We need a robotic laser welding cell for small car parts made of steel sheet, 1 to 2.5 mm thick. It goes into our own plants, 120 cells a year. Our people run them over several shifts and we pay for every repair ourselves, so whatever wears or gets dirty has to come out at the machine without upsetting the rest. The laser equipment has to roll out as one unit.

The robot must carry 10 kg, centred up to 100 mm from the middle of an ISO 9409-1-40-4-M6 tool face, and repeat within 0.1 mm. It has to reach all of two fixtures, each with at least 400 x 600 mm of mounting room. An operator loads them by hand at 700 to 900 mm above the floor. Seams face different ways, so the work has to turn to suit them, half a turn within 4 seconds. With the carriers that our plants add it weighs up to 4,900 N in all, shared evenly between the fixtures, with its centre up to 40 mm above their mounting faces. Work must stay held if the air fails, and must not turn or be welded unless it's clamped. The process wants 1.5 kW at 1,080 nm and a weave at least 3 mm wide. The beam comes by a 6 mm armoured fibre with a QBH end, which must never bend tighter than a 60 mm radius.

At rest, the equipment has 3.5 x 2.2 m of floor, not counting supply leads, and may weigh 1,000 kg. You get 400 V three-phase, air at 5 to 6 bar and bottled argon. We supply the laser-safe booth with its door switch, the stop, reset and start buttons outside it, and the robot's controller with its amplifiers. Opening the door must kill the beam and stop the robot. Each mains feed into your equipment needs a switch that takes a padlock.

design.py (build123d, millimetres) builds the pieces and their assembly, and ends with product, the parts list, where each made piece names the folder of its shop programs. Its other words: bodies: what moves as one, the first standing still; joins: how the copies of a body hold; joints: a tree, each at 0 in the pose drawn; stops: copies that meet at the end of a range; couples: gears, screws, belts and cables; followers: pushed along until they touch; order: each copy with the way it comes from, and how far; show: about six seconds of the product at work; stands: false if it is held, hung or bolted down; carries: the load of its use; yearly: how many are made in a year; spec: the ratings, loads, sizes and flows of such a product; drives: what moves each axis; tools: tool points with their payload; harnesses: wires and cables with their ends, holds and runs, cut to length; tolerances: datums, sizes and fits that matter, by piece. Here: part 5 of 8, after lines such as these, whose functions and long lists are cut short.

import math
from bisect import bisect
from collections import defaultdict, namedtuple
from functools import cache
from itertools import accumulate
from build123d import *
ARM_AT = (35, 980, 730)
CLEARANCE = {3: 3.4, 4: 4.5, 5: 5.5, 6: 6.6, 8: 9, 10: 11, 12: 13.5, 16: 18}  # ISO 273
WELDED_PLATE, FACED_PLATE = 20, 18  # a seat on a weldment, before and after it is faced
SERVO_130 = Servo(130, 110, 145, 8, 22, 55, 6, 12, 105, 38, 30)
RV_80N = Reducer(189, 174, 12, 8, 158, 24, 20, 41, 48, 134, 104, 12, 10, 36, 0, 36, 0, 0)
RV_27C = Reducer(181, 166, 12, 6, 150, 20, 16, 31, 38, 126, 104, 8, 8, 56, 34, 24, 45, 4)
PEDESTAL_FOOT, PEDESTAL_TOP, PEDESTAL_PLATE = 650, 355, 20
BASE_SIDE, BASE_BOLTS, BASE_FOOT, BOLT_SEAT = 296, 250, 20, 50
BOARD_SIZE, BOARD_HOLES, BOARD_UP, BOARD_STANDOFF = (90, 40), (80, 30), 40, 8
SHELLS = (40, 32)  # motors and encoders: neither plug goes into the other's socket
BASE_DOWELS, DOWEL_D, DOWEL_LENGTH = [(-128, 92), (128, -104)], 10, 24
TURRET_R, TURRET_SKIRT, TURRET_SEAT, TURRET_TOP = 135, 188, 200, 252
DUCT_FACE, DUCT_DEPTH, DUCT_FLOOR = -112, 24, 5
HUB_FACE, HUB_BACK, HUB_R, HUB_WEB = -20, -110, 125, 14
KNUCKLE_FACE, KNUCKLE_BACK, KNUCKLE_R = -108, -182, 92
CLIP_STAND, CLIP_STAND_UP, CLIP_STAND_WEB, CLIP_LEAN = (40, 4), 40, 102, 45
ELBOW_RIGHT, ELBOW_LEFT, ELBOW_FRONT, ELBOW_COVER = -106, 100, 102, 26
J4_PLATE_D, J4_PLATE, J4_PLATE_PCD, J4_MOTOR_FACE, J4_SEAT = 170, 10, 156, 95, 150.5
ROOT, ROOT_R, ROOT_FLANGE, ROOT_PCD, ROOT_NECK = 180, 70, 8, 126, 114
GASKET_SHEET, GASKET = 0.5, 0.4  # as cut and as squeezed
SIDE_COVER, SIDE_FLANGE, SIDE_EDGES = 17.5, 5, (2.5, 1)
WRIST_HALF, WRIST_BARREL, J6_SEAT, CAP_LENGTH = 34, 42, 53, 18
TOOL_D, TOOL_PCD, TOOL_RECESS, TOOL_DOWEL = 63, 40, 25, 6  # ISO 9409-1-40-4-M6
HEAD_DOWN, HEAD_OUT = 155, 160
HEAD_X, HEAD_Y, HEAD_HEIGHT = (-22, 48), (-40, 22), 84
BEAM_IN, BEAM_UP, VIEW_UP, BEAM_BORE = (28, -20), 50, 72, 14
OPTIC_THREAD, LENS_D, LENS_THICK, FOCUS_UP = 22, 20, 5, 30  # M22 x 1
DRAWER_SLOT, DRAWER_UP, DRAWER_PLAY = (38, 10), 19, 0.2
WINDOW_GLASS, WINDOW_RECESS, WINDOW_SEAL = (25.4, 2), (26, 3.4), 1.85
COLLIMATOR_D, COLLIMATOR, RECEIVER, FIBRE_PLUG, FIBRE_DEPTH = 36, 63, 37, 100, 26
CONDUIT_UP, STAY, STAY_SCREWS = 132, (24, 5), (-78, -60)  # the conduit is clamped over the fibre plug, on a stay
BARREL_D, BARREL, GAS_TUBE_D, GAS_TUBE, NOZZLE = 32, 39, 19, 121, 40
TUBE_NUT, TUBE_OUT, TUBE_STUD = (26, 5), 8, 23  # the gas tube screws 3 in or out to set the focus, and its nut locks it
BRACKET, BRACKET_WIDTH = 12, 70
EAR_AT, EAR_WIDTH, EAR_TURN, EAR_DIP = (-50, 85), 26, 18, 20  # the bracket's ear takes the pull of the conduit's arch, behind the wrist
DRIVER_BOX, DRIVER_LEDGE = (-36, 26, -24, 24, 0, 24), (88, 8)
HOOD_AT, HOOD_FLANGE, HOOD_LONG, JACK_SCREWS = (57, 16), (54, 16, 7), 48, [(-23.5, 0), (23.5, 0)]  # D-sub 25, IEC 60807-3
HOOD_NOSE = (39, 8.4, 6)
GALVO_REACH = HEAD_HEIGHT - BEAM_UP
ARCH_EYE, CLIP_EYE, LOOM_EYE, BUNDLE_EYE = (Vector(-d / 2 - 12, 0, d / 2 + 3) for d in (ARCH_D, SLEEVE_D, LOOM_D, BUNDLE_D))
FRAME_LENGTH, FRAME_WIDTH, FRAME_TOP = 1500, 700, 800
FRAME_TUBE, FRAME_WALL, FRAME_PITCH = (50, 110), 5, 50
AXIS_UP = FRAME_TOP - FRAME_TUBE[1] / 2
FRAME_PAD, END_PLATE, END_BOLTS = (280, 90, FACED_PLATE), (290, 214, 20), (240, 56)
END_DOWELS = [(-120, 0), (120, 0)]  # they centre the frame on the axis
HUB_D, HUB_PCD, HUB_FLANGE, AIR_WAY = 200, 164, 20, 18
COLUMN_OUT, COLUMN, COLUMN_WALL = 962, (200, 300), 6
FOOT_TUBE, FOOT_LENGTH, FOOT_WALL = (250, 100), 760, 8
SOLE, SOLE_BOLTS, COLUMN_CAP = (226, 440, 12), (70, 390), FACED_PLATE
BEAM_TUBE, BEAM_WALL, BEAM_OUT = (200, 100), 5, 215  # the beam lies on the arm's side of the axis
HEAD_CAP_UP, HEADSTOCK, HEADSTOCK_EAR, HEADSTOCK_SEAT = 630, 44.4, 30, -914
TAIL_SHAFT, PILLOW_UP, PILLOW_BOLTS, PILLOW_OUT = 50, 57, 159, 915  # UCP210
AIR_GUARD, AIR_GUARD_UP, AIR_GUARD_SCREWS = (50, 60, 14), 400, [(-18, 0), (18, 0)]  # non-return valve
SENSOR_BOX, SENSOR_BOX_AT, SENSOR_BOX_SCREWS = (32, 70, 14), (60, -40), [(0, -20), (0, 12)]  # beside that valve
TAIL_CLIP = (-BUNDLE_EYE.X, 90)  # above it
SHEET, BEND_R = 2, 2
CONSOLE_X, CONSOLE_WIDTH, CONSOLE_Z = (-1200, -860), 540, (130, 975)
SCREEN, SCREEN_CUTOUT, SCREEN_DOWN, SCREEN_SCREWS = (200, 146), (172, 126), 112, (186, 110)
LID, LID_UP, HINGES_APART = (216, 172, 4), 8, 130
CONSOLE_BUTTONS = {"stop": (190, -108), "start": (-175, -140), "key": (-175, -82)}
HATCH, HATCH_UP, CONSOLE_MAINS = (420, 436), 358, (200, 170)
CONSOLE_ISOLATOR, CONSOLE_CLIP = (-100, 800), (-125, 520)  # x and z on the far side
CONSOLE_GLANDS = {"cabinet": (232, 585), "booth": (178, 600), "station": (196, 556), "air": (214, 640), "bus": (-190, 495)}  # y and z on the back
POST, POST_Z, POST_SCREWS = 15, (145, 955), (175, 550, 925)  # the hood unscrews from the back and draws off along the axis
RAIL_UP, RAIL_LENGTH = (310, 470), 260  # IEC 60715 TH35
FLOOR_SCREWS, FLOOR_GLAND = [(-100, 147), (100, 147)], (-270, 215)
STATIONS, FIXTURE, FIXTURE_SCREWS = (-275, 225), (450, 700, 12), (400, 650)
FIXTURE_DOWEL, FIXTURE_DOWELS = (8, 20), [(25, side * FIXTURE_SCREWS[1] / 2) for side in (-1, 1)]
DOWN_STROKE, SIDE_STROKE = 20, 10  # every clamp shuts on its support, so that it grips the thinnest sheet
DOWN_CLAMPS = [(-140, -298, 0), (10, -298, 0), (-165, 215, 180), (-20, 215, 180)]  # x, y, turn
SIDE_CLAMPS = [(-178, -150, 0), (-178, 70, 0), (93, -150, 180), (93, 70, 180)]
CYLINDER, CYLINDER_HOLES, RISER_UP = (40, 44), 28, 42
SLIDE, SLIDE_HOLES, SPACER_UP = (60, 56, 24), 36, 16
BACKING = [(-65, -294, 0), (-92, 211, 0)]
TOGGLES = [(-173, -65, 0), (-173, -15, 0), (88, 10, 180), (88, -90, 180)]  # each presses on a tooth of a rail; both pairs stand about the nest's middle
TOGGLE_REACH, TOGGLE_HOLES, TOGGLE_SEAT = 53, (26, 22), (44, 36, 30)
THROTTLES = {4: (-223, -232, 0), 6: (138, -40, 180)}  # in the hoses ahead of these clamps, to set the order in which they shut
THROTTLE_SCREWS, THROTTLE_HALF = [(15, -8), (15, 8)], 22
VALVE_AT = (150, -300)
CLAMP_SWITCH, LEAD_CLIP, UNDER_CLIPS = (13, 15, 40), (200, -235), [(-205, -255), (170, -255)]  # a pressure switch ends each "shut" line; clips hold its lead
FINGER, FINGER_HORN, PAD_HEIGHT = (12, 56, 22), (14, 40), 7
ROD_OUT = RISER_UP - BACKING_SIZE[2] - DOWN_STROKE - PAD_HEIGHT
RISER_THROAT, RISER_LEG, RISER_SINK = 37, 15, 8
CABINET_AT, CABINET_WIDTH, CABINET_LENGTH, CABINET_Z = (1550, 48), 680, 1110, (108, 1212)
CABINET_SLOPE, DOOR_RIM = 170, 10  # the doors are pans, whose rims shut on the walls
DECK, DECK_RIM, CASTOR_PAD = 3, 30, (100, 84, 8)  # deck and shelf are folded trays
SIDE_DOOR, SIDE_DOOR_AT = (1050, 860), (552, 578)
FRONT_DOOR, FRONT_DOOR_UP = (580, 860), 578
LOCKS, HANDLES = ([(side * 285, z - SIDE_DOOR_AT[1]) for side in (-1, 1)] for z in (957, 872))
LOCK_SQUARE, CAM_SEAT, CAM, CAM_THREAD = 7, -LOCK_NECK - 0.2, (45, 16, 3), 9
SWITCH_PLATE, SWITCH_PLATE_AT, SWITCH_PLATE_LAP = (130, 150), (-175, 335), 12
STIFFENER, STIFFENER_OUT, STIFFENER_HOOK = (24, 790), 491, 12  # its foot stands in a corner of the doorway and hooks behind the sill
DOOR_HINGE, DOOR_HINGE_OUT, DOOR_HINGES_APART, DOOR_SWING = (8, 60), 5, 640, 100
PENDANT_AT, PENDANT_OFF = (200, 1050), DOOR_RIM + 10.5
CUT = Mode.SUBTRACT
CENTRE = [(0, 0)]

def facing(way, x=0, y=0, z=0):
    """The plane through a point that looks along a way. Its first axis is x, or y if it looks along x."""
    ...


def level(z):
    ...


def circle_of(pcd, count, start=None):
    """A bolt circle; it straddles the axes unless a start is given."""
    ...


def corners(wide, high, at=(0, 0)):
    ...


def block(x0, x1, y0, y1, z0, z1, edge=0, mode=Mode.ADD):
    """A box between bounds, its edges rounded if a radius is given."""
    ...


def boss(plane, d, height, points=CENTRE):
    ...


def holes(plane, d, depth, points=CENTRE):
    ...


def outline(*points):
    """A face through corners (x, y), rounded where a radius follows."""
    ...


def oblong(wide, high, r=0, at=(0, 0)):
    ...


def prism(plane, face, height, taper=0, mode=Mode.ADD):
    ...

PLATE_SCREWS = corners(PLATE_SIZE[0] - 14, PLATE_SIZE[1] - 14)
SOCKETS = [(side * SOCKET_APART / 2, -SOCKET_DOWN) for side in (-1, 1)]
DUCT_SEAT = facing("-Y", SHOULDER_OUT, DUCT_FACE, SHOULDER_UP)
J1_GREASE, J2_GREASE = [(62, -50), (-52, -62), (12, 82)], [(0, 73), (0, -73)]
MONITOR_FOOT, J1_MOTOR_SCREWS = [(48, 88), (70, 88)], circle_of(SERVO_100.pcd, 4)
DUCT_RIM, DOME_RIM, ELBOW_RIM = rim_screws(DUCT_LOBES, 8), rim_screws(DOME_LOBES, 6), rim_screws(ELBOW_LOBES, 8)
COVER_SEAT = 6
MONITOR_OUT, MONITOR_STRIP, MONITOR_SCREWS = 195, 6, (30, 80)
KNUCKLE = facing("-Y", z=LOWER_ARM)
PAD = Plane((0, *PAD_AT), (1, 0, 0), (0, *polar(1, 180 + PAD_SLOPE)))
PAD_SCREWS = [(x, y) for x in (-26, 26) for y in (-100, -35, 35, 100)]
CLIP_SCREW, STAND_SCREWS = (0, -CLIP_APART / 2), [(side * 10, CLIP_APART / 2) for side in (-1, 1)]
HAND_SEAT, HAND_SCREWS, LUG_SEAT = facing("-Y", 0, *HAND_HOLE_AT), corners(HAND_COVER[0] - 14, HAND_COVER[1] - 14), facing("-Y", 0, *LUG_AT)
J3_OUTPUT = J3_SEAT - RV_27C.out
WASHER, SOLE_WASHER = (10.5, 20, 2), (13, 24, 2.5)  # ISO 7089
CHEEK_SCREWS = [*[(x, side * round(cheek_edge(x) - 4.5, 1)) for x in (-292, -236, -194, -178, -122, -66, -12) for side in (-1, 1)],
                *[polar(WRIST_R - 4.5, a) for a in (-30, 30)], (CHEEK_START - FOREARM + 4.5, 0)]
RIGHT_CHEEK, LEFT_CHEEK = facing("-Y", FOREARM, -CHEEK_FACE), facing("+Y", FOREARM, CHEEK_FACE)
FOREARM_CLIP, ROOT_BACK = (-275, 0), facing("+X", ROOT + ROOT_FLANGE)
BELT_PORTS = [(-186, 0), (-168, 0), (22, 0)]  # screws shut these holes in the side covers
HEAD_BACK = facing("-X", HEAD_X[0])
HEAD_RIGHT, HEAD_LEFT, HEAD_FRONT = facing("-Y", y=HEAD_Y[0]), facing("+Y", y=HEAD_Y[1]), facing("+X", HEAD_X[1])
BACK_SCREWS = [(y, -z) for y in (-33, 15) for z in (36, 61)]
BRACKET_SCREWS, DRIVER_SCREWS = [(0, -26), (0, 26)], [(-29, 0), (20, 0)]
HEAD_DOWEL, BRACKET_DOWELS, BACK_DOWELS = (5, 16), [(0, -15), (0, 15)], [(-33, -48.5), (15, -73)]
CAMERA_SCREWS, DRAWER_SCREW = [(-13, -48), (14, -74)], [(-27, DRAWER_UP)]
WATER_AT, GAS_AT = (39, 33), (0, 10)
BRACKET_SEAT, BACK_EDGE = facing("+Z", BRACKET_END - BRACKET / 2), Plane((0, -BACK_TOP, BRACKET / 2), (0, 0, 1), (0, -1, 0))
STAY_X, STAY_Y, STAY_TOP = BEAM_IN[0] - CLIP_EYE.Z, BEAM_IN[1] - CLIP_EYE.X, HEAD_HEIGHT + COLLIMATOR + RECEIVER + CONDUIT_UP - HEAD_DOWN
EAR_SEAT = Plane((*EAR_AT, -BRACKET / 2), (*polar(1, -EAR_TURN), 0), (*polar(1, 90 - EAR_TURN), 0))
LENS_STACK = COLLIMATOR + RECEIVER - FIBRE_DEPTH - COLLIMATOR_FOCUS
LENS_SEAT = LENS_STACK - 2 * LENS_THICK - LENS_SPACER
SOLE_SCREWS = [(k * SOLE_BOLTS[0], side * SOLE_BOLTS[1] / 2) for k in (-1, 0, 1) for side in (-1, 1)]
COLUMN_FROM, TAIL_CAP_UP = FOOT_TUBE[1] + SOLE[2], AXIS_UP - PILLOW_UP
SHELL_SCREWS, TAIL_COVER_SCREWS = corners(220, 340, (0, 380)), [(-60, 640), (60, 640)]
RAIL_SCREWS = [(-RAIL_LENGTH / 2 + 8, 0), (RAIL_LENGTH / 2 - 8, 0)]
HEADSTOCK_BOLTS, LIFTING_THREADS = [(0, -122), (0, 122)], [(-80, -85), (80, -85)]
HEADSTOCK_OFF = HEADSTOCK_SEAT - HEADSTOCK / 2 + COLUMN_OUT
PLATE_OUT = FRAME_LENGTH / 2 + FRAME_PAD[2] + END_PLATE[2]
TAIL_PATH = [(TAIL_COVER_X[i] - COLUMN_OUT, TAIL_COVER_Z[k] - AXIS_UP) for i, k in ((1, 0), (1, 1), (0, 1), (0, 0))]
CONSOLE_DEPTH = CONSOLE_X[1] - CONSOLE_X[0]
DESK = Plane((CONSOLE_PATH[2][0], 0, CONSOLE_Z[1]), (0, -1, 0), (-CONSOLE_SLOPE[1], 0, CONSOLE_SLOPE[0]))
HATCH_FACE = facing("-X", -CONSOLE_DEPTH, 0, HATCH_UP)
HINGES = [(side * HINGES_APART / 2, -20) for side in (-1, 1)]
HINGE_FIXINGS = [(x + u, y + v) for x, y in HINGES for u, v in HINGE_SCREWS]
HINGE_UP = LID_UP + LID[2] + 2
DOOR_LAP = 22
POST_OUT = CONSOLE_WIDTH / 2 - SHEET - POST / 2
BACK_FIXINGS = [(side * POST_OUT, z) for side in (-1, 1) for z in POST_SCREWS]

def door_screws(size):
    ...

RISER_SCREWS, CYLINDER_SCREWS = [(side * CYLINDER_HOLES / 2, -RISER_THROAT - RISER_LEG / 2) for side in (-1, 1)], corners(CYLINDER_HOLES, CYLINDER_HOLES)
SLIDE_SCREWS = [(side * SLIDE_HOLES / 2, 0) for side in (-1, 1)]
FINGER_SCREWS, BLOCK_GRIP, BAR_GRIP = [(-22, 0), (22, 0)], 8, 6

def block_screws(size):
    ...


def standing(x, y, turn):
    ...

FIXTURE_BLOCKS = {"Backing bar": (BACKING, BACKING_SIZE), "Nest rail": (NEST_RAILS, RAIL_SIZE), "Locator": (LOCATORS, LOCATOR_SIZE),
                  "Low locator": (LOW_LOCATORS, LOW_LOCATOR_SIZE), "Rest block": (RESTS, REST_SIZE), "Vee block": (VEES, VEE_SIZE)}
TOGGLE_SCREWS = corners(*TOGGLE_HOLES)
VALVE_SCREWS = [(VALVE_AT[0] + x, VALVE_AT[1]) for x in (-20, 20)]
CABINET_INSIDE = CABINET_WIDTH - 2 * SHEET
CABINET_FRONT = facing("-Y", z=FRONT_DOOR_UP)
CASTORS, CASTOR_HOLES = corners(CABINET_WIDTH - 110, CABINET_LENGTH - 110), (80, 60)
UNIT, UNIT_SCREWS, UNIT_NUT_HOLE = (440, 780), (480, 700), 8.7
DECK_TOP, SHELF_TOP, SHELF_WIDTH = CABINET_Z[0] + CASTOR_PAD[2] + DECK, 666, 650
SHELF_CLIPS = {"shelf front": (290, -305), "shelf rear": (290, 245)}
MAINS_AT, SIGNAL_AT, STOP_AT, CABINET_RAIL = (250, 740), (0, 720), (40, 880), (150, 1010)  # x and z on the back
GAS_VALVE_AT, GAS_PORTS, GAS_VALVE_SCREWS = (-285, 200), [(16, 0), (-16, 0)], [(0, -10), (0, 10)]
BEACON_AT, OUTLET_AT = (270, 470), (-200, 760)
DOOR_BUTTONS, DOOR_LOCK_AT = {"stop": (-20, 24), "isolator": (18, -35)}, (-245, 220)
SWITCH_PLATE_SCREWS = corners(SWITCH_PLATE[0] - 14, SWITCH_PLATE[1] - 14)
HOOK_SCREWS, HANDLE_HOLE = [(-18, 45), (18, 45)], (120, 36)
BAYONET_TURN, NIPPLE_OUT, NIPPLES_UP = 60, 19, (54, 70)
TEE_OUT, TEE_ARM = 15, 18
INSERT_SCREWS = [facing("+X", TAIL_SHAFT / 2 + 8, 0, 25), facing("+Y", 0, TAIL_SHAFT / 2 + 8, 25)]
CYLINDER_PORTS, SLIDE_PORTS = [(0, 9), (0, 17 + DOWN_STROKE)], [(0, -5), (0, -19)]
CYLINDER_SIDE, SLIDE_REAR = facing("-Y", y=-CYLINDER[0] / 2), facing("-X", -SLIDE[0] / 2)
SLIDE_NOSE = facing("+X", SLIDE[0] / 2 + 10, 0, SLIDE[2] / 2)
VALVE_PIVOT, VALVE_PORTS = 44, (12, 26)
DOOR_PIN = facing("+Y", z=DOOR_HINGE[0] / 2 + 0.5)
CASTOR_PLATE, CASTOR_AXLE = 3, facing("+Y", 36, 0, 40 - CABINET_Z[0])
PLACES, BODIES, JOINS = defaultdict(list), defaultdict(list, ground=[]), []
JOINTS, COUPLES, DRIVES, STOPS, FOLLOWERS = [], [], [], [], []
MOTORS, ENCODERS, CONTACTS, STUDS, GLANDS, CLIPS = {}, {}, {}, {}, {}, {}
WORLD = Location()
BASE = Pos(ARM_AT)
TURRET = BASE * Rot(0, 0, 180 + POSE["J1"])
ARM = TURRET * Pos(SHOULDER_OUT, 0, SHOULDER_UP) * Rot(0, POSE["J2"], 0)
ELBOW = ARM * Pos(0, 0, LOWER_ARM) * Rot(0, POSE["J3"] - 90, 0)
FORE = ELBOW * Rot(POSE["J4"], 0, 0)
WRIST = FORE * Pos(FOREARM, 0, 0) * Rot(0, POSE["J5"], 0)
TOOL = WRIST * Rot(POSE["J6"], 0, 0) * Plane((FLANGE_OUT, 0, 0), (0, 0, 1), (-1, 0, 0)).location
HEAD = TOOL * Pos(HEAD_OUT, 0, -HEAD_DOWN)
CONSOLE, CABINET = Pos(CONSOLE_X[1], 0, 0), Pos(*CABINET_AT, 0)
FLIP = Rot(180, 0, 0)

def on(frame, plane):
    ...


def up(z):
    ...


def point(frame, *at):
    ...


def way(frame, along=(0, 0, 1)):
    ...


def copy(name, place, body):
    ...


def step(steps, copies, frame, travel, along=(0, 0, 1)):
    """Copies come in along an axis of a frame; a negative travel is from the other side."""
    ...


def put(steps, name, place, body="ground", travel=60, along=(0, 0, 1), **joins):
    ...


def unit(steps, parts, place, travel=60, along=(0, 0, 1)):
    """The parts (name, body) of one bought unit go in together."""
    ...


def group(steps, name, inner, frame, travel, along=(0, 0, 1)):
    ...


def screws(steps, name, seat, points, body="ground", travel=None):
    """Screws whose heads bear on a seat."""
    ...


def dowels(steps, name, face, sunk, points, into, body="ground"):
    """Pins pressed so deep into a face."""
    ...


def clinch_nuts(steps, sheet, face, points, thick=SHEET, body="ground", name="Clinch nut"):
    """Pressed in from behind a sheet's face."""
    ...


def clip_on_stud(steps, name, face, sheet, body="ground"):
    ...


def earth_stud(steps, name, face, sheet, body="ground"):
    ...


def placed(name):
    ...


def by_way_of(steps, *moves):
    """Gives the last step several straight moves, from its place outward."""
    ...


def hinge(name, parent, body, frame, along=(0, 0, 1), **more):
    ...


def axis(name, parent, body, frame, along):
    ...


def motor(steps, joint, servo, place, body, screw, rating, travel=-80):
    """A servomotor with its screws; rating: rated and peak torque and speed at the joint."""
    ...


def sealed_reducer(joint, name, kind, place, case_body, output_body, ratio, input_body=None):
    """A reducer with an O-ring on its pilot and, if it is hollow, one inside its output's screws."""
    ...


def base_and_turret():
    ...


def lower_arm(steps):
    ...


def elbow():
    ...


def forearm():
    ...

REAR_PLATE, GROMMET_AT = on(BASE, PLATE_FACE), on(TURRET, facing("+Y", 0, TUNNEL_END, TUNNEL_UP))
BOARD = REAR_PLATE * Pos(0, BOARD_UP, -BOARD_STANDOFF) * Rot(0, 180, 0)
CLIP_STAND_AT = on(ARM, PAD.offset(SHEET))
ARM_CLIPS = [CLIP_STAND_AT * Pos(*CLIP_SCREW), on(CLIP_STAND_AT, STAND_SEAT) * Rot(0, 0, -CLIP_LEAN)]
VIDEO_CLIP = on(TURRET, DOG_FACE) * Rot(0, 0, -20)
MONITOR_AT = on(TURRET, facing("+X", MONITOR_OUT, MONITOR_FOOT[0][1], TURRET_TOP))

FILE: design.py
def covers(steps):
    plate = []
    sheet = put(plate, "Connector plate", REAR_PLATE)
    earth_stud(plate, "arm", REAR_PLATE * Pos(0, -52) * FLIP, sheet)
    for name, at, shell in zip(("Panel socket", "Encoder socket"), SOCKETS, SHELLS):
        clinch_nuts(plate, sheet, REAR_PLATE * up(3), corners(shell, shell, at), 3)
        put(plate, name, REAR_PLATE * Pos(*at, 3))
        screws(plate, "Button screw M4x8", REAR_PLATE * up(6), corners(shell, shell, at))
    screws(plate, "Standoff", BOARD * up(-BOARD_STANDOFF), corners(*BOARD_HOLES))
    put(plate, "Battery board", BOARD)
    screws(plate, "Cap screw M3x6", BOARD * up(1.6), corners(*BOARD_HOLES))
    group(steps, "connector plate", plate, REAR_PLATE, 60)
    screws(steps, "Cap screw M4x10", REAR_PLATE * up(3), PLATE_SCREWS)
    for name, place, body, rim in (("Duct cover", on(TURRET, DUCT_SEAT.offset(DUCT_DEPTH)), "turret", DUCT_RIM), ("Arm dome", on(ARM, KNUCKLE.offset(-KNUCKLE_BACK)), "lower arm", DOME_RIM),
                                   ("Elbow cover", on(ELBOW, facing("+Y", y=ELBOW_LEFT)), "elbow", ELBOW_RIM)):
        put(steps, name, place, body)
        screws(steps, "Cap screw M4x12", place * up(COVER_SEAT), rim, body)
    put(steps, "Hand hole cover", on(ARM, HAND_SEAT), "lower arm")
    screws(steps, "Button screw M4x8", on(ARM, HAND_SEAT.offset(SHEET)), HAND_SCREWS, "lower arm")
    put(steps, "Arm cover", on(ARM, PAD), "lower arm")
    screws(steps, "Button screw M4x8", on(ARM, PAD.offset(SHEET)), PAD_SCREWS, "lower arm")
    for side in (RIGHT_CHEEK, LEFT_CHEEK):
        put(steps, "Side gasket", on(FORE, side), "forearm")
        put(steps, "Side cover", on(FORE, side.offset(GASKET)), "forearm")
        screws(steps, "Cap screw M3x12", on(FORE, side.offset(GASKET + SIDE_FLANGE)), CHEEK_SCREWS, "forearm")
        screws(steps, "Button screw M4x6", on(FORE, side.offset(GASKET + SIDE_COVER)), BELT_PORTS, "forearm")
        screws(steps, "Button screw M6x10", on(FORE, side.offset(GASKET + SIDE_COVER)), [FOREARM_CLIP], "forearm")
    put(steps, "Clip stand", CLIP_STAND_AT, "lower arm")
    screws(steps, "Button screw M6x14", CLIP_STAND_AT * up(CLIP_STAND[1]), STAND_SCREWS, "lower arm")
    for place in ARM_CLIPS:
        put(steps, "Conduit clip", place, "lower arm")
        screws(steps, "Button screw M6x12", place * up(2), CENTRE, "lower arm")
    put(steps, "Cable clip", VIDEO_CLIP, "turret")
    screws(steps, "Button screw M4x8", VIDEO_CLIP * up(1), CENTRE, "turret")
    monitor = []
    put(monitor, "Monitor bracket", TURRET * Pos(0, MONITOR_FOOT[0][1], TURRET_TOP), "turret")
    unit(monitor, [("Monitor", "turret"), ("Monitor glass", "turret")], MONITOR_AT)
    screws(monitor, "Button screw M6x14", MONITOR_AT * up(-MONITOR_STRIP) * FLIP, [(0, -z) for z in MONITOR_SCREWS], "turret")
    group(steps, "monitor", monitor, TURRET, 200, (1, 0, 0))
    screws(steps, "Button screw M6x14", TURRET * up(TURRET_TOP + MONITOR_STRIP), MONITOR_FOOT, "turret")


COLLIMATOR_AT = HEAD * Pos(*BEAM_IN, HEAD_HEIGHT)
FIBRE_AT = COLLIMATOR_AT * up(COLLIMATOR + RECEIVER)
STAY_AT = HEAD * Pos(0, STAY_Y, HEAD_DOWN)
HEAD_CLIP = on(STAY_AT, facing("+X", STAY_X, 0, STAY_TOP))
DRIVER_AT = TOOL * up(-BRACKET) * FLIP
DRIVER_PLUG = DRIVER_AT * Pos(*HOOD_AT, DRIVER_LEDGE[1])
WRIST_CLIP = on(TOOL, EAR_SEAT) * Rot(0, 0, EAR_DIP - 90)
HEAD_PORTS = [on(HEAD, HEAD_RIGHT) * Pos(*GAS_AT), on(HEAD, HEAD_RIGHT) * Pos(*WATER_AT), on(HEAD, HEAD_LEFT) * Pos(WATER_AT[0], -WATER_AT[1])]


def make_mirror_driver():
    socket = facing("+Z", *HOOD_AT, DRIVER_LEDGE[1])
    with BuildPart() as driver:
        block(*DRIVER_BOX, 2)
        block(0, DRIVER_LEDGE[0], *DRIVER_BOX[2:5], DRIVER_LEDGE[1])
        holes(level(DRIVER_BOX[5]), CLEARANCE[4], DRIVER_BOX[5], DRIVER_SCREWS)
        prism(socket.offset(-HOOD_NOSE[2]), oblong(HOOD_NOSE[0] + 0.2, HOOD_NOSE[1] + 0.2, 2), HOOD_NOSE[2], mode=CUT)
        holes(socket, 3, 6, JACK_SCREWS)
    return driver.part


def make_driver_plug():
    wide, thick, flange = HOOD_FLANGE
    with BuildPart() as hood:
        prism(level(-HOOD_NOSE[2]), oblong(*HOOD_NOSE[:2], 2), HOOD_NOSE[2])
        prism(Plane.XY, oblong(wide, thick, 2), flange)
        side = [(20, flange), (20, 20, 4), (11, 29, 4), (11, HOOD_LONG - 6, 2)]
        prism(Plane.XZ.offset(-thick / 2), outline(*side, *[(-x, *more) for x, *more in side[::-1]]), thick)
        boss(level(HOOD_LONG - 6), 10, 6)
        holes(level(flange), CLEARANCE[3], flange, JACK_SCREWS)
    return hood.part


def welding_head(steps):
    put(steps, "Head bracket", TOOL, "tool", -40)
    screws(steps, "Cap screw M6x12", TOOL * up(6.5 - BRACKET) * FLIP, circle_of(TOOL_PCD, 4), "tool")
    put(steps, "Mirror driver", DRIVER_AT, "tool")
    screws(steps, "Cap screw M4x30", DRIVER_AT * up(DRIVER_BOX[5]), DRIVER_SCREWS, "tool")
    put(steps, "Driver plug", DRIVER_PLUG, "tool")
    screws(steps, "Cap screw M3x12", DRIVER_PLUG * up(HOOD_FLANGE[2]), JACK_SCREWS, "tool")
    put(steps, "Conduit clip", WRIST_CLIP, "tool")
    screws(steps, "Button screw M6x12", WRIST_CLIP * up(2), CENTRE, "tool")
    head = []
    body = put(head, "Head body", HEAD, "tool")
    for name, place, screw in (("mirror x", on(HEAD, facing("+Y", *BEAM_IN, BEAM_UP)) * Rot(0, 0, 135), on(HEAD, facing("+X", BEAM_IN[0] + 15.48, BEAM_IN[1] + 22, BEAM_UP))),
                               ("mirror y", HEAD * Pos(0, BEAM_IN[1], BEAM_UP) * Rot(0, 0, -45), on(HEAD, facing("-Y", 0, BEAM_IN[1] - 15.48, BEAM_UP + 22)))):
        parts = unit(head, [("Galvanometer", "tool"), ("Galvo mirror", name)], place)
        screws(head, "Set screw M4x8", screw, CENTRE, "tool")
        hinge(name, "tool", name, place, range=[-1, 1])
        DRIVES.append({"joint": name, "by": parts, "rated": 0.01, "peak": 0.04, "speed": 1900})
        MOTORS[name] = (parts[0], place * up(GALVO_REACH + 34))
    for name, z, turn in (("Fixed mirror", BEAM_UP, 45), ("Viewing mirror", VIEW_UP, -45)):  # aligned, then bonded
        put(head, name, on(HEAD, facing("-X", z=z)) * Rot(0, 0, turn), "tool", glue=body)
    put(head, "Focus lens", HEAD * up(FOCUS_UP), "tool", -60)
    put(head, "Lens ring", HEAD * up(FOCUS_UP) * FLIP, "tool")
    drawer, slot = [], HEAD * up(DRAWER_UP - DRAWER_PLAY / 2)
    recess = slot * up((DRAWER_SLOT[1] - DRAWER_PLAY) / 2 - WINDOW_RECESS[1])
    put(drawer, "Window drawer", slot, "tool")
    put(drawer, "Window", recess, "tool")
    put(drawer, "Window seal", recess * up(WINDOW_GLASS[1]), "tool", press="Window drawer-1")
    group(head, "drawer", drawer, HEAD, 90, (1, 0, 0))
    screws(head, "Cap screw M4x16", on(HEAD, HEAD_FRONT.offset(10)), DRAWER_SCREW, "tool")
    put(head, "Nozzle barrel", HEAD * FLIP, "tool")
    tube = []
    for name, z, travel in (("Gas tube", TUBE_OUT, 60), ("Tube nut", 0, -30), ("Nozzle", TUBE_OUT + GAS_TUBE, 30)):
        put(tube, name, HEAD * FLIP * up(BARREL + z), "tool", travel)
    group(head, "gas tube", tube, HEAD, -40)
    for name, z in (("Collimator tube", 0), ("Collimator lens", LENS_SEAT), ("Lens spacer", LENS_SEAT + LENS_THICK), ("Collimator lens", LENS_STACK - LENS_THICK),
                    ("Lens ring", LENS_STACK), ("Fibre socket", COLLIMATOR)):
        put(head, name, COLLIMATOR_AT * up(z), "tool")
    unit(head, [("Fibre plug", "tool"), ("Fibre boot", "tool")], FIBRE_AT)
    head[-1]["turn"] = {"at": point(FIBRE_AT), "axis": way(FIBRE_AT), "angle": BAYONET_TURN}
    put(head, "Camera", on(HEAD, HEAD_LEFT), "tool")
    screws(head, "Cap screw M4x20", on(HEAD, HEAD_LEFT.offset(14)), CAMERA_SCREWS, "tool")
    for port in HEAD_PORTS:
        put(head, "Push fitting", port, "tool", 30)
    dowels(head, "Head dowel", on(HEAD, HEAD_BACK), HEAD_DOWEL[1] / 2, BACK_DOWELS, body, "tool")
    plate = put(head, "Head back plate", on(HEAD, HEAD_BACK), "tool")
    screws(head, "Cap screw M5x16", on(HEAD, HEAD_BACK.offset(BRACKET - 5)), BACK_SCREWS, "tool")
    dowels(head, "Head dowel", on(TOOL, BRACKET_SEAT.offset(-BRACKET)), HEAD_DOWEL[1] / 2, BRACKET_DOWELS, plate, "tool")
    group(steps, "head", head, HEAD, -40)
    screws(steps, "Cap screw M5x25", on(TOOL, BRACKET_SEAT), BRACKET_SCREWS, "tool")
    put(steps, "Conduit stay", STAY_AT, "tool")
    screws(steps, "Cap screw M5x16", STAY_AT * up(STAY[1]), [(x, 0) for x in STAY_SCREWS], "tool")
    put(steps, "Hose clip", HEAD_CLIP, "tool")
    screws(steps, "Button screw M6x10", HEAD_CLIP * up(2), CENTRE, "tool")


def robot(order):
    pedestal, floor = [], Pos(*ARM_AT[:2], 0)
    put(pedestal, "Pedestal foot", floor)
    put(pedestal, "Pedestal column", floor * up(PEDESTAL_PLATE), weld="Pedestal foot-1")
    top = put(pedestal, "Pedestal top", BASE * up(-FACED_PLATE), weld="Pedestal column-1")
    dowels(pedestal, "Large dowel", BASE, DOWEL_LENGTH / 2, [(x, -y) for x, y in BASE_DOWELS], top)
    group(order, "pedestal", pedestal, WORLD, 100)
    axis("J1", "ground", "turret", TURRET, (0, 0, 1))
    axis("J2", "turret", "lower arm", ARM, (0, 1, 0))
    axis("J3", "lower arm", "elbow", ELBOW, (0, 1, 0))
    axis("J4", "elbow", "forearm", FORE * Pos(J4_SEAT, 0, 0), (1, 0, 0))
    axis("J5", "forearm", "wrist", WRIST, (0, 1, 0))
    axis("J6", "wrist", "tool", WRIST * Pos(J6_SEAT, 0, 0), (1, 0, 0))
    steps = base_and_turret()
    lower_arm(steps)
    put(steps, "Tunnel grommet", GROMMET_AT, "turret", 200, press="Turret-1")
    group(steps, "elbow", elbow(), ARM, 80, (0, 1, 0))
    screws(steps, "Cap screw M8x25", on(ARM, KNUCKLE.offset(HUB_WEB - J3_OUTPUT)), circle_of(RV_27C.out_pcd, RV_27C.out_count), "lower arm")
    group(steps, "forearm", forearm(), FORE, 60, (1, 0, 0))
    for side in (-1, 1):
        screws(steps, "Cap screw M5x16", on(FORE, ROOT_BACK), [p for p in circle_of(ROOT_PCD, 12) if side * p[1] > 0], "forearm")
        by_way_of(steps, way(FORE, (30, 0, 0)), way(FORE, (0, 0, 150 * side)))
    covers(steps)
    group(order, "arm", steps, WORLD, 100)
    for x, y in corners(BASE_BOLTS, BASE_BOLTS):
        screws(order, "Hex bolt M16x40", BASE * up(BASE_FOOT), [(x, y)])
        by_way_of(order, (0, 0, 45), (0, 3 * y, 0))
    for name, at in zip(("Cable plug", "Encoder plug"), SOCKETS):
        put(order, name, REAR_PLATE * Pos(*at, 3))
    welding_head(order)


def bed(order):
    """The beam is arc welded between the two feet, so that both stands are bolted to one frame."""
    steps = []
    beam = put(steps, "Base beam", Pos(0, BEAM_OUT, BEAM_TUBE[1] / 2))
    for side in (-1, 1):
        put(steps, "Stand foot", Pos(side * COLUMN_OUT, 0, FOOT_TUBE[1] / 2), travel=60 * side, along=(1, 0, 0), weld=beam)
    group(order, "bed", steps, WORLD, 100)


def stand(order, name, x, top):
    foot, column = Pos(x, 0, 0), []
    sole = put(column, "Stand sole", foot * up(FOOT_TUBE[1]))
    tube = put(column, f"{name} column", foot * up(COLUMN_FROM), weld=sole)
    put(column, f"{name} cap", foot * up(top - COLUMN_CAP), weld=tube)
    group(order, f"{name} stand".lower(), column, WORLD, 100)
    screws(order, "Washer M12", foot * up(COLUMN_FROM), SOLE_SCREWS)
    screws(order, "Cap screw M12x40", foot * up(COLUMN_FROM + SOLE_WASHER[2]), SOLE_SCREWS)
    for side in (-1, 1):  # through the foot's open ends
        screws(order, "Lock nut M12", foot * up(FOOT_TUBE[1] - FOOT_WALL) * FLIP, [p for p in SOLE_SCREWS if side * p[1] < 0])
        by_way_of(order, (0, 0, -20), (0, 220 * side, 0))


def button(steps, name, panel, at, back="Contact block", body="ground"):
    put(steps, name, panel * Pos(*at), body)
    return put(steps, back, panel * Pos(*at), body, -30)


def screen(steps, panel, at):
    unit(steps, [("Touch screen", "ground"), ("Touch glass", "ground")], panel * Pos(*at))
    screws(steps, "Button screw M4x8", panel * Pos(*at, -SHEET) * FLIP, corners(*SCREEN_SCREWS))


# width, height and depth
CONTROLS = {"Mains terminals": (26, 64, 72), "Breaker": (54, 84, 76), "Laser breaker": (54, 84, 76), "Contactor": (46, 80, 86), "Servo drive": (90, 150, 124),
            "Power supply": (40, 110, 110), "Safety relay": (45, 100, 112), "PLC": (110, 90, 80), "Stop terminals": (42, 64, 72)}
MOTOR_POLES, BRAKE_POLES, BRAKE_APART = 7.62, 5.08, 20  # the drive's motor terminals, and its 24 V brake terminals in a block of their own
RAILS = [Plane((-COLUMN_OUT - COLUMN[0] / 2, 0, z), (0, -1, 0), (-1, 0, 0)).location for z in RAIL_UP]
BACK_WALL = on(CABINET, facing("-Y", y=CABINET_LENGTH - SHEET))
MAINS_GLANDS = [on(CONSOLE, facing("+X", 0, *CONSOLE_MAINS)), BACK_WALL * Pos(*MAINS_AT, -SHEET) * FLIP]
SIGNAL_GLANDS = [CONSOLE * Pos(*FLOOR_GLAND, CONSOLE_Z[0]) * FLIP, *[BACK_WALL * Pos(*at, -SHEET) * FLIP for at in (SIGNAL_AT, STOP_AT)]]


def gland(steps, name, place):
    fitted = put(steps, name, place)
    put(steps, f"{name} nut", place * up(-SHEET - 6), travel=-30)
    return fitted


def snap_on(steps, rail, *units):
    for name, x in units:
        put(steps, name, placed(rail) * Pos(x, 0), snap=rail)

def console(order):
    put(order, "Console floor", CONSOLE * up(CONSOLE_Z[0]), travel=-230, along=(1, 0, 0))
    screws(order, "Button screw M5x8", on(CONSOLE, facing("-X", -COLUMN[0] - 2 * SHEET)), [(y, -z) for y, z in FLOOR_SCREWS])
    GLANDS["robot"] = gland(order, "Signal gland", SIGNAL_GLANDS[0])
    for rail in RAILS:
        put(order, "DIN rail", rail)
        screws(order, "Button screw M5x8", rail * up(1), RAIL_SCREWS)
    snap_on(order, "DIN rail-1", ("Mains terminals", -101), ("Breaker", -59), ("Contactor", -7), ("Servo drive", 65))
    snap_on(order, "DIN rail-2", ("Power supply", -88), ("Safety relay", -44), ("PLC", 35))
    back, outside = [], on(CONSOLE, facing("+X"))
    put(back, "Console back", outside * up(-SHEET))
    gland(back, "Mains gland", MAINS_GLANDS[0])
    for name, at in CONSOLE_GLANDS.items():
        GLANDS[name] = gland(back, "Signal gland", outside * Pos(*at))
    group(order, "console back", back, outside, 80)
    screws(order, "Button screw M6x10", outside, SHELL_SCREWS)
    steps, desk = [], on(CONSOLE, DESK)
    shell = put(steps, "Console shell", CONSOLE)
    clinch_nuts(steps, shell, on(CONSOLE, HATCH_FACE), door_screws(HATCH))
    clinch_nuts(steps, shell, desk, HINGE_FIXINGS)
    for title, sign, y, studs in (("plain side", -1, SHEET - CONSOLE_WIDTH / 2, {}), ("earthed side", 1, CONSOLE_WIDTH / 2, {"console": (-222, 290), "hatch rim": (-310, 350)})):
        side, place = [], on(CONSOLE, facing("-Y", y=y))
        sheet = put(side, "Console far side" if studs else "Console side", place, weld=shell)
        put(side, "Console post", CONSOLE * Pos(-SHEET - POST / 2, sign * POST_OUT), travel=-30 * sign, along=(0, 1, 0), weld=sheet)
        for name, at in studs.items():
            earth_stud(side, name, place * Pos(*at, SHEET), sheet)
        if studs:
            clip_on_stud(side, "console", place * Pos(*CONSOLE_CLIP, SHEET), sheet)
        group(steps, title, side, place, -40 * sign)
    CONTACTS["console isolator"] = button(steps, "Isolator", place * Pos(*CONSOLE_ISOLATOR) * Rot(0, 180, 0), (0, 0), "Switch block")
    screen(steps, desk, (0, -SCREEN_DOWN))
    for kind, name in (("stop", "Stop button"), ("start", "Push button"), ("key", "Key switch")):
        CONTACTS[kind] = button(steps, name, desk, CONSOLE_BUTTONS[kind])
    hinges = [unit(steps, [("Hinge base", "ground"), ("Hinge leaf", "lid")], desk * Pos(*at)) for at in HINGES]
    screws(steps, "Button screw M4x25", desk * up(HINGE_UP + 4), HINGE_FIXINGS)
    put(steps, "Screen lid", desk * Pos(0, HINGES[0][1] - 8 - LID[1] / 2, LID_UP), "lid", 60, (0, -1, 0), glue=[leaf for _, leaf in hinges])
    hinge("lid", "ground", "lid", desk * Pos(*HINGES[0], HINGE_UP), (-1, 0, 0), range=[0, 120], holds_by=hinges[0])
    STOPS.append({"joint": "lid", "at": 0, "between": ["Screen lid-1", "Touch screen-1"]})
    group(order, "console", steps, WORLD, -CONSOLE_DEPTH - 20, (1, 0, 0))
    screws(order, "Button screw M5x10", outside, BACK_FIXINGS)
    hatch, place = [], on(CONSOLE, HATCH_FACE)
    earth_stud(hatch, "hatch", place * Pos(150, -72) * FLIP, put(hatch, "Console hatch", place))
    group(order, "hatch", hatch, place, 60)
    screws(order, "Button screw M4x8", place * up(SHEET), door_screws(HATCH))


def end_plate(steps, side):
    place = facing("+X" if side > 0 else "-X", side * (PLATE_OUT - END_PLATE[2]), 0, AXIS_UP).location
    put(steps, "End plate", place, "frame", -40)
    screws(steps, "Cap screw M12x25", place * up(12.5) * FLIP, circle_of(HUB_PCD, 8), "frame")
    return place


AIR_GROMMET_AT = facing("-X", FRAME_LENGTH / 2 - FRAME_TUBE[0], 0, AXIS_UP).location
AIR_GUARD_AT = facing("+X", COLUMN_OUT + COLUMN[0] / 2, 0, AIR_GUARD_UP).location


def frame_side(steps, place, **joins):
    side = put(steps, "Frame side", place, "frame", **joins)
    put(steps, "Frame strip", place * up(FRAME_TUBE[1] / 2 - FRAME_WALL), "frame", FRAME_LENGTH, (1, 0, 0), weld=side)
    return side


def positioner(order):
    hinge("positioner", "ground", "frame", Pos(HEADSTOCK_SEAT, 0, AXIS_UP), (1, 0, 0), range=[-180, 180])
    bed(order)
    stand(order, "Head", -COLUMN_OUT, HEAD_CAP_UP)
    seat = facing("+X", HEADSTOCK_SEAT, 0, AXIS_UP).location
    put(order, "Headstock", seat, along=(0, 1, 0))
    screws(order, "Hex bolt M16x50", Pos(HEADSTOCK_OFF - COLUMN_OUT, 0, HEAD_CAP_UP + HEADSTOCK_EAR), HEADSTOCK_BOLTS)
    group(order, "positioner reducer", sealed_reducer("positioner", "Reducer 80N", RV_80N, seat, "ground", "frame", 121, "positioner rotor"), seat, 80)
    screws(order, "Cap screw M8x35", seat * up(RV_80N.flange), circle_of(RV_80N.pcd, RV_80N.count))
    screws(order, "Grease plug", seat * up(-HEADSTOCK) * FLIP, J2_GREASE)
    motor(order, "positioner", SERVO_130, seat * up(-HEADSTOCK), "ground", "Cap screw M8x20", (620, 1850, 70))
    console(order)
    put(order, "Drive hub", seat * up(RV_80N.out), "frame")
    screws(order, "Cap screw M10x30", seat * up(RV_80N.out + HUB_WEB), circle_of(RV_80N.out_pcd, RV_80N.out_count), "frame")
    plates = [end_plate(order, -1)]
    stand(order, "Tail", COLUMN_OUT, TAIL_CAP_UP)
    insert = facing("+X", PILLOW_OUT, 0, AXIS_UP).location
    bearing = [copy("Pillow block", Pos(PILLOW_OUT, 0, AXIS_UP), "ground"), copy("Pillow insert", insert, "frame")]
    step(order, bearing, WORLD, 60)
    screws(order, "Hex bolt M16x40", Pos(PILLOW_OUT, 0, TAIL_CAP_UP + 21), [(0, side * PILLOW_BOLTS / 2) for side in (-1, 1)])
    tail, outward = [], facing("+X", PLATE_OUT, 0, AXIS_UP).location
    put(tail, "Tail flange", outward * FLIP, "frame")
    put(tail, "Tail shaft", outward, "frame", weld="Tail flange-1")
    group(order, "tail shaft", tail, outward, -100)
    for seat in INSERT_SCREWS:
        screws(order, "Set screw M8x8", on(insert, seat), CENTRE, "frame")
    plates.append(end_plate(order, 1))
    frame, middle = [], up(AXIS_UP)
    member = lambda turn, span: middle * Rot(0, 0, turn) * Pos(0, (FRAME_TUBE[0] - span) / 2)
    near, far = frame_side(frame, member(0, FRAME_WIDTH)), []
    ends = [put(frame, "Frame end", member(turn, FRAME_LENGTH), "frame", 80, (0, -1, 0), weld=near) for turn in (-90, 90)]
    frame_side(far, member(180, FRAME_WIDTH), weld=ends)
    group(frame, "far side", far, WORLD, 80, (0, 1, 0))
    for plate, end in zip(plates, ends):
        put(frame, "Frame pad", plate * up(-FRAME_PAD[2]), "frame", weld=end)
    for wall in (AIR_GROMMET_AT, AIR_GROMMET_AT * up(-FRAME_TUBE[0]) * FLIP):
        put(frame, "Hose grommet", wall, "frame", press=ends[1])
    group(order, "frame", frame, WORLD, 180)
    for k, plate in enumerate(plates, 1):
        dowels(order, "Large dowel", plate * up(END_PLATE[2]), END_PLATE[2] + DOWEL_LENGTH / 2, END_DOWELS, f"Frame pad-{k}", "frame")
        screws(order, "Hex bolt M12x35", plate * up(END_PLATE[2]), corners(*END_BOLTS), "frame", 36)
    put(order, "Air guard", AIR_GUARD_AT)
    screws(order, "Cap screw M5x20", AIR_GUARD_AT * up(AIR_GUARD[2]), AIR_GUARD_SCREWS)
    put(order, "Sensor box", AIR_GUARD_AT * Pos(*SENSOR_BOX_AT))
    screws(order, "Cap screw M5x20", AIR_GUARD_AT * Pos(*SENSOR_BOX_AT, SENSOR_BOX[2]), SENSOR_BOX_SCREWS)
    CLIPS["tail"] = put(order, "Bundle clip", AIR_GUARD_AT * Pos(*TAIL_CLIP))
    screws(order, "Button screw M4x8", AIR_GUARD_AT * up(2), [TAIL_CLIP])
    cover, middle = [], Pos(COLUMN_OUT, 0, AXIS_UP)
    top = put(cover, "Tail cover", middle)
    end = put(cover, "Tail cover end", on(middle, facing("+X", TAIL_PATH[0][0] - SHEET)), weld=top)
    for y, travel in ((-COLUMN[1] / 2, 40), (COLUMN[1] / 2 + SHEET, -40)):
        put(cover, "Tail cover side", on(middle, facing("-Y", y=y)), travel=travel, weld=[top, end])
    group(order, "tail cover", cover, WORLD, 260)
    for turn in (0, 180):
        screws(order, "Button screw M5x8", on(Pos(COLUMN_OUT, 0, 0) * Rot(0, 0, turn), facing("-Y", y=-COLUMN[1] / 2 - SHEET)), TAIL_COVER_SCREWS)


def air_clamp(steps, name, parts, place, along, stroke, force):
    copies = unit(steps, [(parts[0], "frame"), (parts[1], name)], place)
    JOINTS.append({"name": name, "type": "slide", "on": "frame", "moves": name, "at": point(place), "axis": way(place, along), "range": [0, stroke]})
    STOPS.extend({"joint": name, "at": at, "between": copies[::-1]} for at in (0, stroke))
    DRIVES.append({"joint": name, "by": copies, "rated": force, "peak": round(1.2 * force), "speed": 100})


AIR_TEES, AIR_THROTTLES, AIR_ORDER = {}, {}, (1, 0, 4, 5, 2, 3, 7, 6)  # the hoses run from clamp to clamp round the plate


def fixture(order, number):
    steps, plate = [], Pos(STATIONS[number - 1], 0, FRAME_TOP + FIXTURE[2])
    bed = put(steps, "Fixture plate", plate, "frame")
    dowels(steps, "Fixture dowel", plate * up(-FIXTURE[2]) * FLIP, FIXTURE[2] - 1, FIXTURE_DOWELS, bed, "frame")
    for name, (places, size) in FIXTURE_BLOCKS.items():
        seats = [on(plate, standing(*place)) for place in places]
        step(steps, [copy(name, seat, "frame") for seat in seats], plate, 60)
        grip = BAR_GRIP if places is BACKING else BLOCK_GRIP
        step(steps, [copy("Cap screw M5x16", seat * Pos(*p, grip), "frame") for seat in seats for p in block_screws(size)], plate, 60)
    for place in TOGGLES:
        seat = on(plate, standing(*place))
        put(steps, "Toggle seat", seat, "frame")
        unit(steps, [("Toggle clamp", "frame"), ("Toggle grip", "frame")], seat * up(TOGGLE_SEAT[2]))
        screws(steps, "Button screw M5x40", seat * up(TOGGLE_SEAT[2] + SHEET), TOGGLE_SCREWS, "frame")
    for k, place in THROTTLES.items():
        seat = on(plate, standing(*place))
        AIR_THROTTLES[number, k] = put(steps, "Twin throttle", seat, "frame")
        screws(steps, "Cap screw M5x12", seat * up(4), THROTTLE_SCREWS, "frame")
    for k, place in enumerate(DOWN_CLAMPS + SIDE_CLAMPS):
        clamp, name, seat = [], f"clamp {number}{'abcdefgh'[k]}", on(plate, standing(*place))
        if place in DOWN_CLAMPS:
            barrel = seat * up(RISER_UP)
            put(steps, "Clamp riser", seat, "frame")
            screws(steps, "Cap screw M5x45", barrel * up(-RISER_SINK), RISER_SCREWS, "frame")
            air_clamp(clamp, name, ("Cylinder", "Cylinder rod"), barrel, (0, 0, -1), DOWN_STROKE, 245)
            put(clamp, "Clamp pad", barrel * up(-ROD_OUT) * FLIP, name, 40)
            ports, fixing = [on(barrel, CYLINDER_SIDE) * Pos(*p) for p in CYLINDER_PORTS], ("Cap screw M5x50", barrel * up(CYLINDER[1]), CYLINDER_SCREWS)
        else:
            barrel = seat * up(SPACER_UP)
            put(steps, "Slide spacer", seat, "frame")
            air_clamp(clamp, name, ("Slide cylinder", "Slide rods"), barrel, (1, 0, 0), SIDE_STROKE, 200)
            put(clamp, "Clamp finger", on(barrel, SLIDE_NOSE), name)
            screws(clamp, "Cap screw M4x12", on(barrel, SLIDE_NOSE.offset(FINGER[0] / 2)), FINGER_SCREWS, name)
            ports, fixing = [on(barrel, SLIDE_REAR) * Pos(*p) for p in SLIDE_PORTS], ("Cap screw M5x50", barrel * up(SLIDE[2]), SLIDE_SCREWS)
        AIR_TEES[number, k] = [(copy("Push tee", port, "frame"), port) for port in ports]
        step(clamp, [tee for tee, _ in AIR_TEES[number, k]], ports[0], 30)
        for (tee, port), stem in zip(AIR_TEES[number, k], ("Tube plug", "Clamp switch")) if k == AIR_ORDER[-1] else []:
            put(clamp, stem, on(port, facing("+X", TEE_ARM, 0, TEE_OUT)), "frame", 30, press=tee)  # the tee's collet grips it
        group(steps, name, clamp, plate, 100)
        screws(steps, *fixing, "frame")
    valve, lever = plate * Pos(*VALVE_AT), f"valve {number}"
    parts = [copy("Hand valve", valve, "frame"), copy("Valve lever", valve * up(VALVE_PIVOT), lever)]
    step(steps, parts, plate, 60)
    screws(steps, "Cap screw M5x45", plate * up(36), VALVE_SCREWS, "frame")
    hinge(lever, "frame", lever, valve * up(VALVE_PIVOT), (0, 1, 0), range=[-15, 15], holds_by=parts)
    seats = {f"plate {number}": plate * Pos(*LEAD_CLIP) * Rot(0, 0, 90)}
    if number == len(STATIONS):  # the other fixture's lead passes under this one
        seats |= {f"under {k}": plate * Pos(*at, -FIXTURE[2]) * FLIP * Rot(0, 0, 90) for k, at in enumerate(UNDER_CLIPS, 1)}
    for name, seat in seats.items():
        CLIPS[name] = put(steps, "Lead clip", seat, "frame")
        screws(steps, "Button screw M4x8", seat * up(1), CENTRE, "frame")
    group(order, f"fixture {number}", steps, plate, 60)
    screws(order, "Cap screw M8x25", plate, corners(*FIXTURE_SCREWS), "frame", 200)


OUTLET, GAS_VALVE = BACK_WALL * Pos(*OUTLET_AT, -SHEET) * FLIP, BACK_WALL * Pos(*GAS_VALVE_AT)


def door_lock(steps, name, place, body="ground"):
    parts = unit(steps, [("Door lock", body), ("Lock barrel", name)], place, 40)
    put(steps, "Ring nut", place * up(-SHEET - 6), body, -30)
    hinge(name, body, name, place, range=[0, 90], holds_by=parts)


def lock_cam(steps, name, place, *moves):
    put(steps, "Lock cam", place, name, -30)
    if moves:
        by_way_of(steps, *moves)
    screws(steps, "Button screw M5x8", place * up(CAM_SEAT - CAM[2]) * FLIP, CENTRE, name)
    if moves:
        by_way_of(steps, *moves)


def from_the_side(steps, place):
    """The last step comes in through a side doorway, and then back onto the wall."""
    by_way_of(steps, (0, -200, 0), (0, 0, 800 - place.position.Z), (-CABINET_WIDTH, 0, 0))


def cabinet_body():
    steps, rack, shelf, back, middle = [], [], [], [], CABINET * Pos(0, CABINET_LENGTH / 2)
    shell = put(steps, "Cabinet shell", CABINET)
    earth_stud(steps, "roof", CABINET * Pos(20, 240, CABINET_Z[1] - SHEET) * FLIP, shell)
    plates = []
    for into, name, z in ((rack, "Cabinet deck", DECK_TOP), (shelf, "Cabinet shelf", SHELF_TOP)):
        plates.append(put(into, name, middle * up(z - DECK), weld=shell))
        clinch_nuts(into, plates[-1], middle * up(z), corners(*UNIT_SCREWS), DECK, name="Clinch nut M6")
    for at in CASTORS:
        put(rack, "Castor pad", middle * Pos(*at, CABINET_Z[0]), travel=-40, weld=plates[0])
    put(rack, "Cabinet baffle", on(middle, facing("-Y", 0, UNIT[1] / 2 + 2 * SHEET, DECK_TOP)), along=(0, 1, 0), weld=plates)
    for name, at in (("near shelf", (-280, 420)), ("far shelf", (300, 420)), ("front shelf", (190, 110))):
        earth_stud(shelf, name, CABINET * Pos(*at, SHELF_TOP), plates[1])
    for name, at in SHELF_CLIPS.items():
        CLIPS[name] = put(shelf, "Loom clip", middle * Pos(*at, SHELF_TOP))
    screws(shelf, "Button screw M4x8", middle * up(SHELF_TOP + 2), SHELF_CLIPS.values())
    group(rack, "shelf", shelf, WORLD, 60)
    group(steps, "rack", rack, WORLD, 60, (0, 1, 0))
    wall = put(back, "Cabinet back", BACK_WALL * up(-SHEET), weld=[shell, *plates])
    earth_stud(back, "cabinet", BACK_WALL * Pos(305, 880), wall)
    group(steps, "cabinet back", back, WORLD, 40, (0, 1, 0))
    side, place = [], on(CABINET, facing("+X", -CABINET_WIDTH / 2))
    sheet = put(side, "Cabinet side", place, weld=[shell, wall, plates[0]])
    clinch_nuts(side, sheet, place * Pos(*PENDANT_AT) * Rot(0, 180, 0), HOOK_SCREWS)
    group(steps, "near wall", side, place, -40)
    put(steps, "Cabinet far side", on(CABINET, facing("+X", CABINET_INSIDE / 2)), travel=40, weld=[shell, wall, plates[0]])
    for at in CASTORS:
        castor = middle * Pos(*at, CABINET_Z[0])
        unit(steps, [("Castor fork", "ground"), ("Castor wheel", "ground")], castor, -40)
        screws(steps, "Hex bolt M8x10", castor * up(-CASTOR_PLATE) * FLIP, corners(*CASTOR_HOLES))
    for use, name, place in (("conduit", "Gland", OUTLET), ("mains", "Mains gland", MAINS_GLANDS[1]), ("interface", "Signal gland", SIGNAL_GLANDS[1]), ("stop", "Signal gland", SIGNAL_GLANDS[2])):
        GLANDS[use] = gland(steps, name, place)
        from_the_side(steps, place)
    rail, place = [], BACK_WALL * Pos(*CABINET_RAIL)
    snap_on(rail, put(rail, "DIN rail", place), ("Mains terminals", 100), ("Laser breaker", 30), ("Mains terminals", -45), ("Stop terminals", -92))
    group(steps, "cabinet rail", rail, place, 200)
    from_the_side(steps, place)
    screws(steps, "Button screw M5x10", place * up(-SHEET) * FLIP, RAIL_SCREWS)
    screws(steps, "Lock nut M5", place * up(1), RAIL_SCREWS)
    from_the_side(steps, place)
    put(steps, "Gas valve", GAS_VALVE)
    by_way_of(steps, (0, -100, 0), (-200, 0, 0))
    screws(steps, "Button screw M4x8", GAS_VALVE * up(-SHEET) * FLIP, GAS_VALVE_SCREWS)
    return steps


def front_door(steps):
    door, place, body = [], on(CABINET, CABINET_FRONT.offset(DOOR_RIM)), "front door"
    leaf = put(door, "Front door", place, body)
    plate, lock = place * Pos(*SWITCH_PLATE_AT, SHEET), place * Pos(*DOOR_LOCK_AT, SHEET) * Rot(0, 0, 90)
    clinch_nuts(door, leaf, plate, SWITCH_PLATE_SCREWS, body=body)
    earth_stud(door, body, place * Pos(200, 190) * FLIP, leaf, body)
    seat = place * Pos(120, SWITCH_PLATE_AT[1] + DOOR_BUTTONS["isolator"][1] - LOOM_EYE.X) * Rot(0, 0, 90) * FLIP
    clip_on_stud(door, "door", seat, leaf, body)
    put(door, "Switch plate", plate, body)
    screws(door, "Button screw M4x8", plate * up(SHEET), SWITCH_PLATE_SCREWS, body)
    CONTACTS["cabinet isolator"] = button(door, "Isolator", plate * up(SHEET), DOOR_BUTTONS["isolator"], "Switch block", body)
    CONTACTS["door stop"] = button(door, "Stop button", plate * up(SHEET), DOOR_BUTTONS["stop"], body=body)
    door_lock(door, "front door lock", lock, body)
    lock_cam(door, "front door lock", lock)
    edge = place * Pos(FRONT_DOOR[0] / 2 + DOOR_HINGE_OUT, 0, -DOOR_RIM)
    for side in (-1, 1):
        pair = unit(door, [("Door hinge pin", "ground"), ("Door hinge eye", body)], edge * Pos(0, side * DOOR_HINGES_APART / 2))
        JOINS.extend([[pair[0], "Cabinet shell-1", "weld"], [pair[1], leaf, "weld"]])
    group(steps, body, door, place, 80)
    by_way_of(steps, (25, 0, 0), (0, -80, 0))
    hinge(body, "ground", body, on(edge, DOOR_PIN), range=[0, DOOR_SWING], after={"front door lock": 90}, holds_by="hand")
    STOPS.extend({"joint": body, "at": angle, "between": [leaf, other]} for angle, other in ((0, "Cabinet shell-1"), (DOOR_SWING, pair[0])))


def side_door(order, name, side):
    """It stands on the sill, and two cam locks hold its top; it lifts off by its pulls."""
    door, place = [], on(CABINET, Plane((side * CABINET_WIDTH / 2, *SIDE_DOOR_AT), (0, side, 0), (side, 0, 0)).offset(DOOR_RIM))
    leaf = put(door, "Side door", place)
    earth_stud(door, name, place * Pos(0, 210) * FLIP, leaf)
    for x in (-STIFFENER_OUT, STIFFENER_OUT):
        put(door, "Door stiffener", on(place, facing("+Y", x - SHEET / 2, DOOR_LAP - SIDE_DOOR[1] / 2)), travel=30, along=(0, 1, 0), weld=leaf)
    for at in HANDLES:
        put(door, "Flush pull", place * Pos(*at, SHEET), snap=leaf)
    locks = {f"{name} lock {k}": place * Pos(*at, SHEET) for k, at in enumerate(LOCKS, 1)}
    for lock, seat in locks.items():
        door_lock(door, lock, seat)
    group(order, name, door, place, 60)
    by_way_of(order, (0, 0, STIFFENER_HOOK + 2), (60 * side, 0, 0))
    for lock, seat in locks.items():
        lock_cam(order, lock, seat, (-200 * side, 0, 0), (0, 0, -60), (0, -CABINET_LENGTH, 0))  # through the front doorway
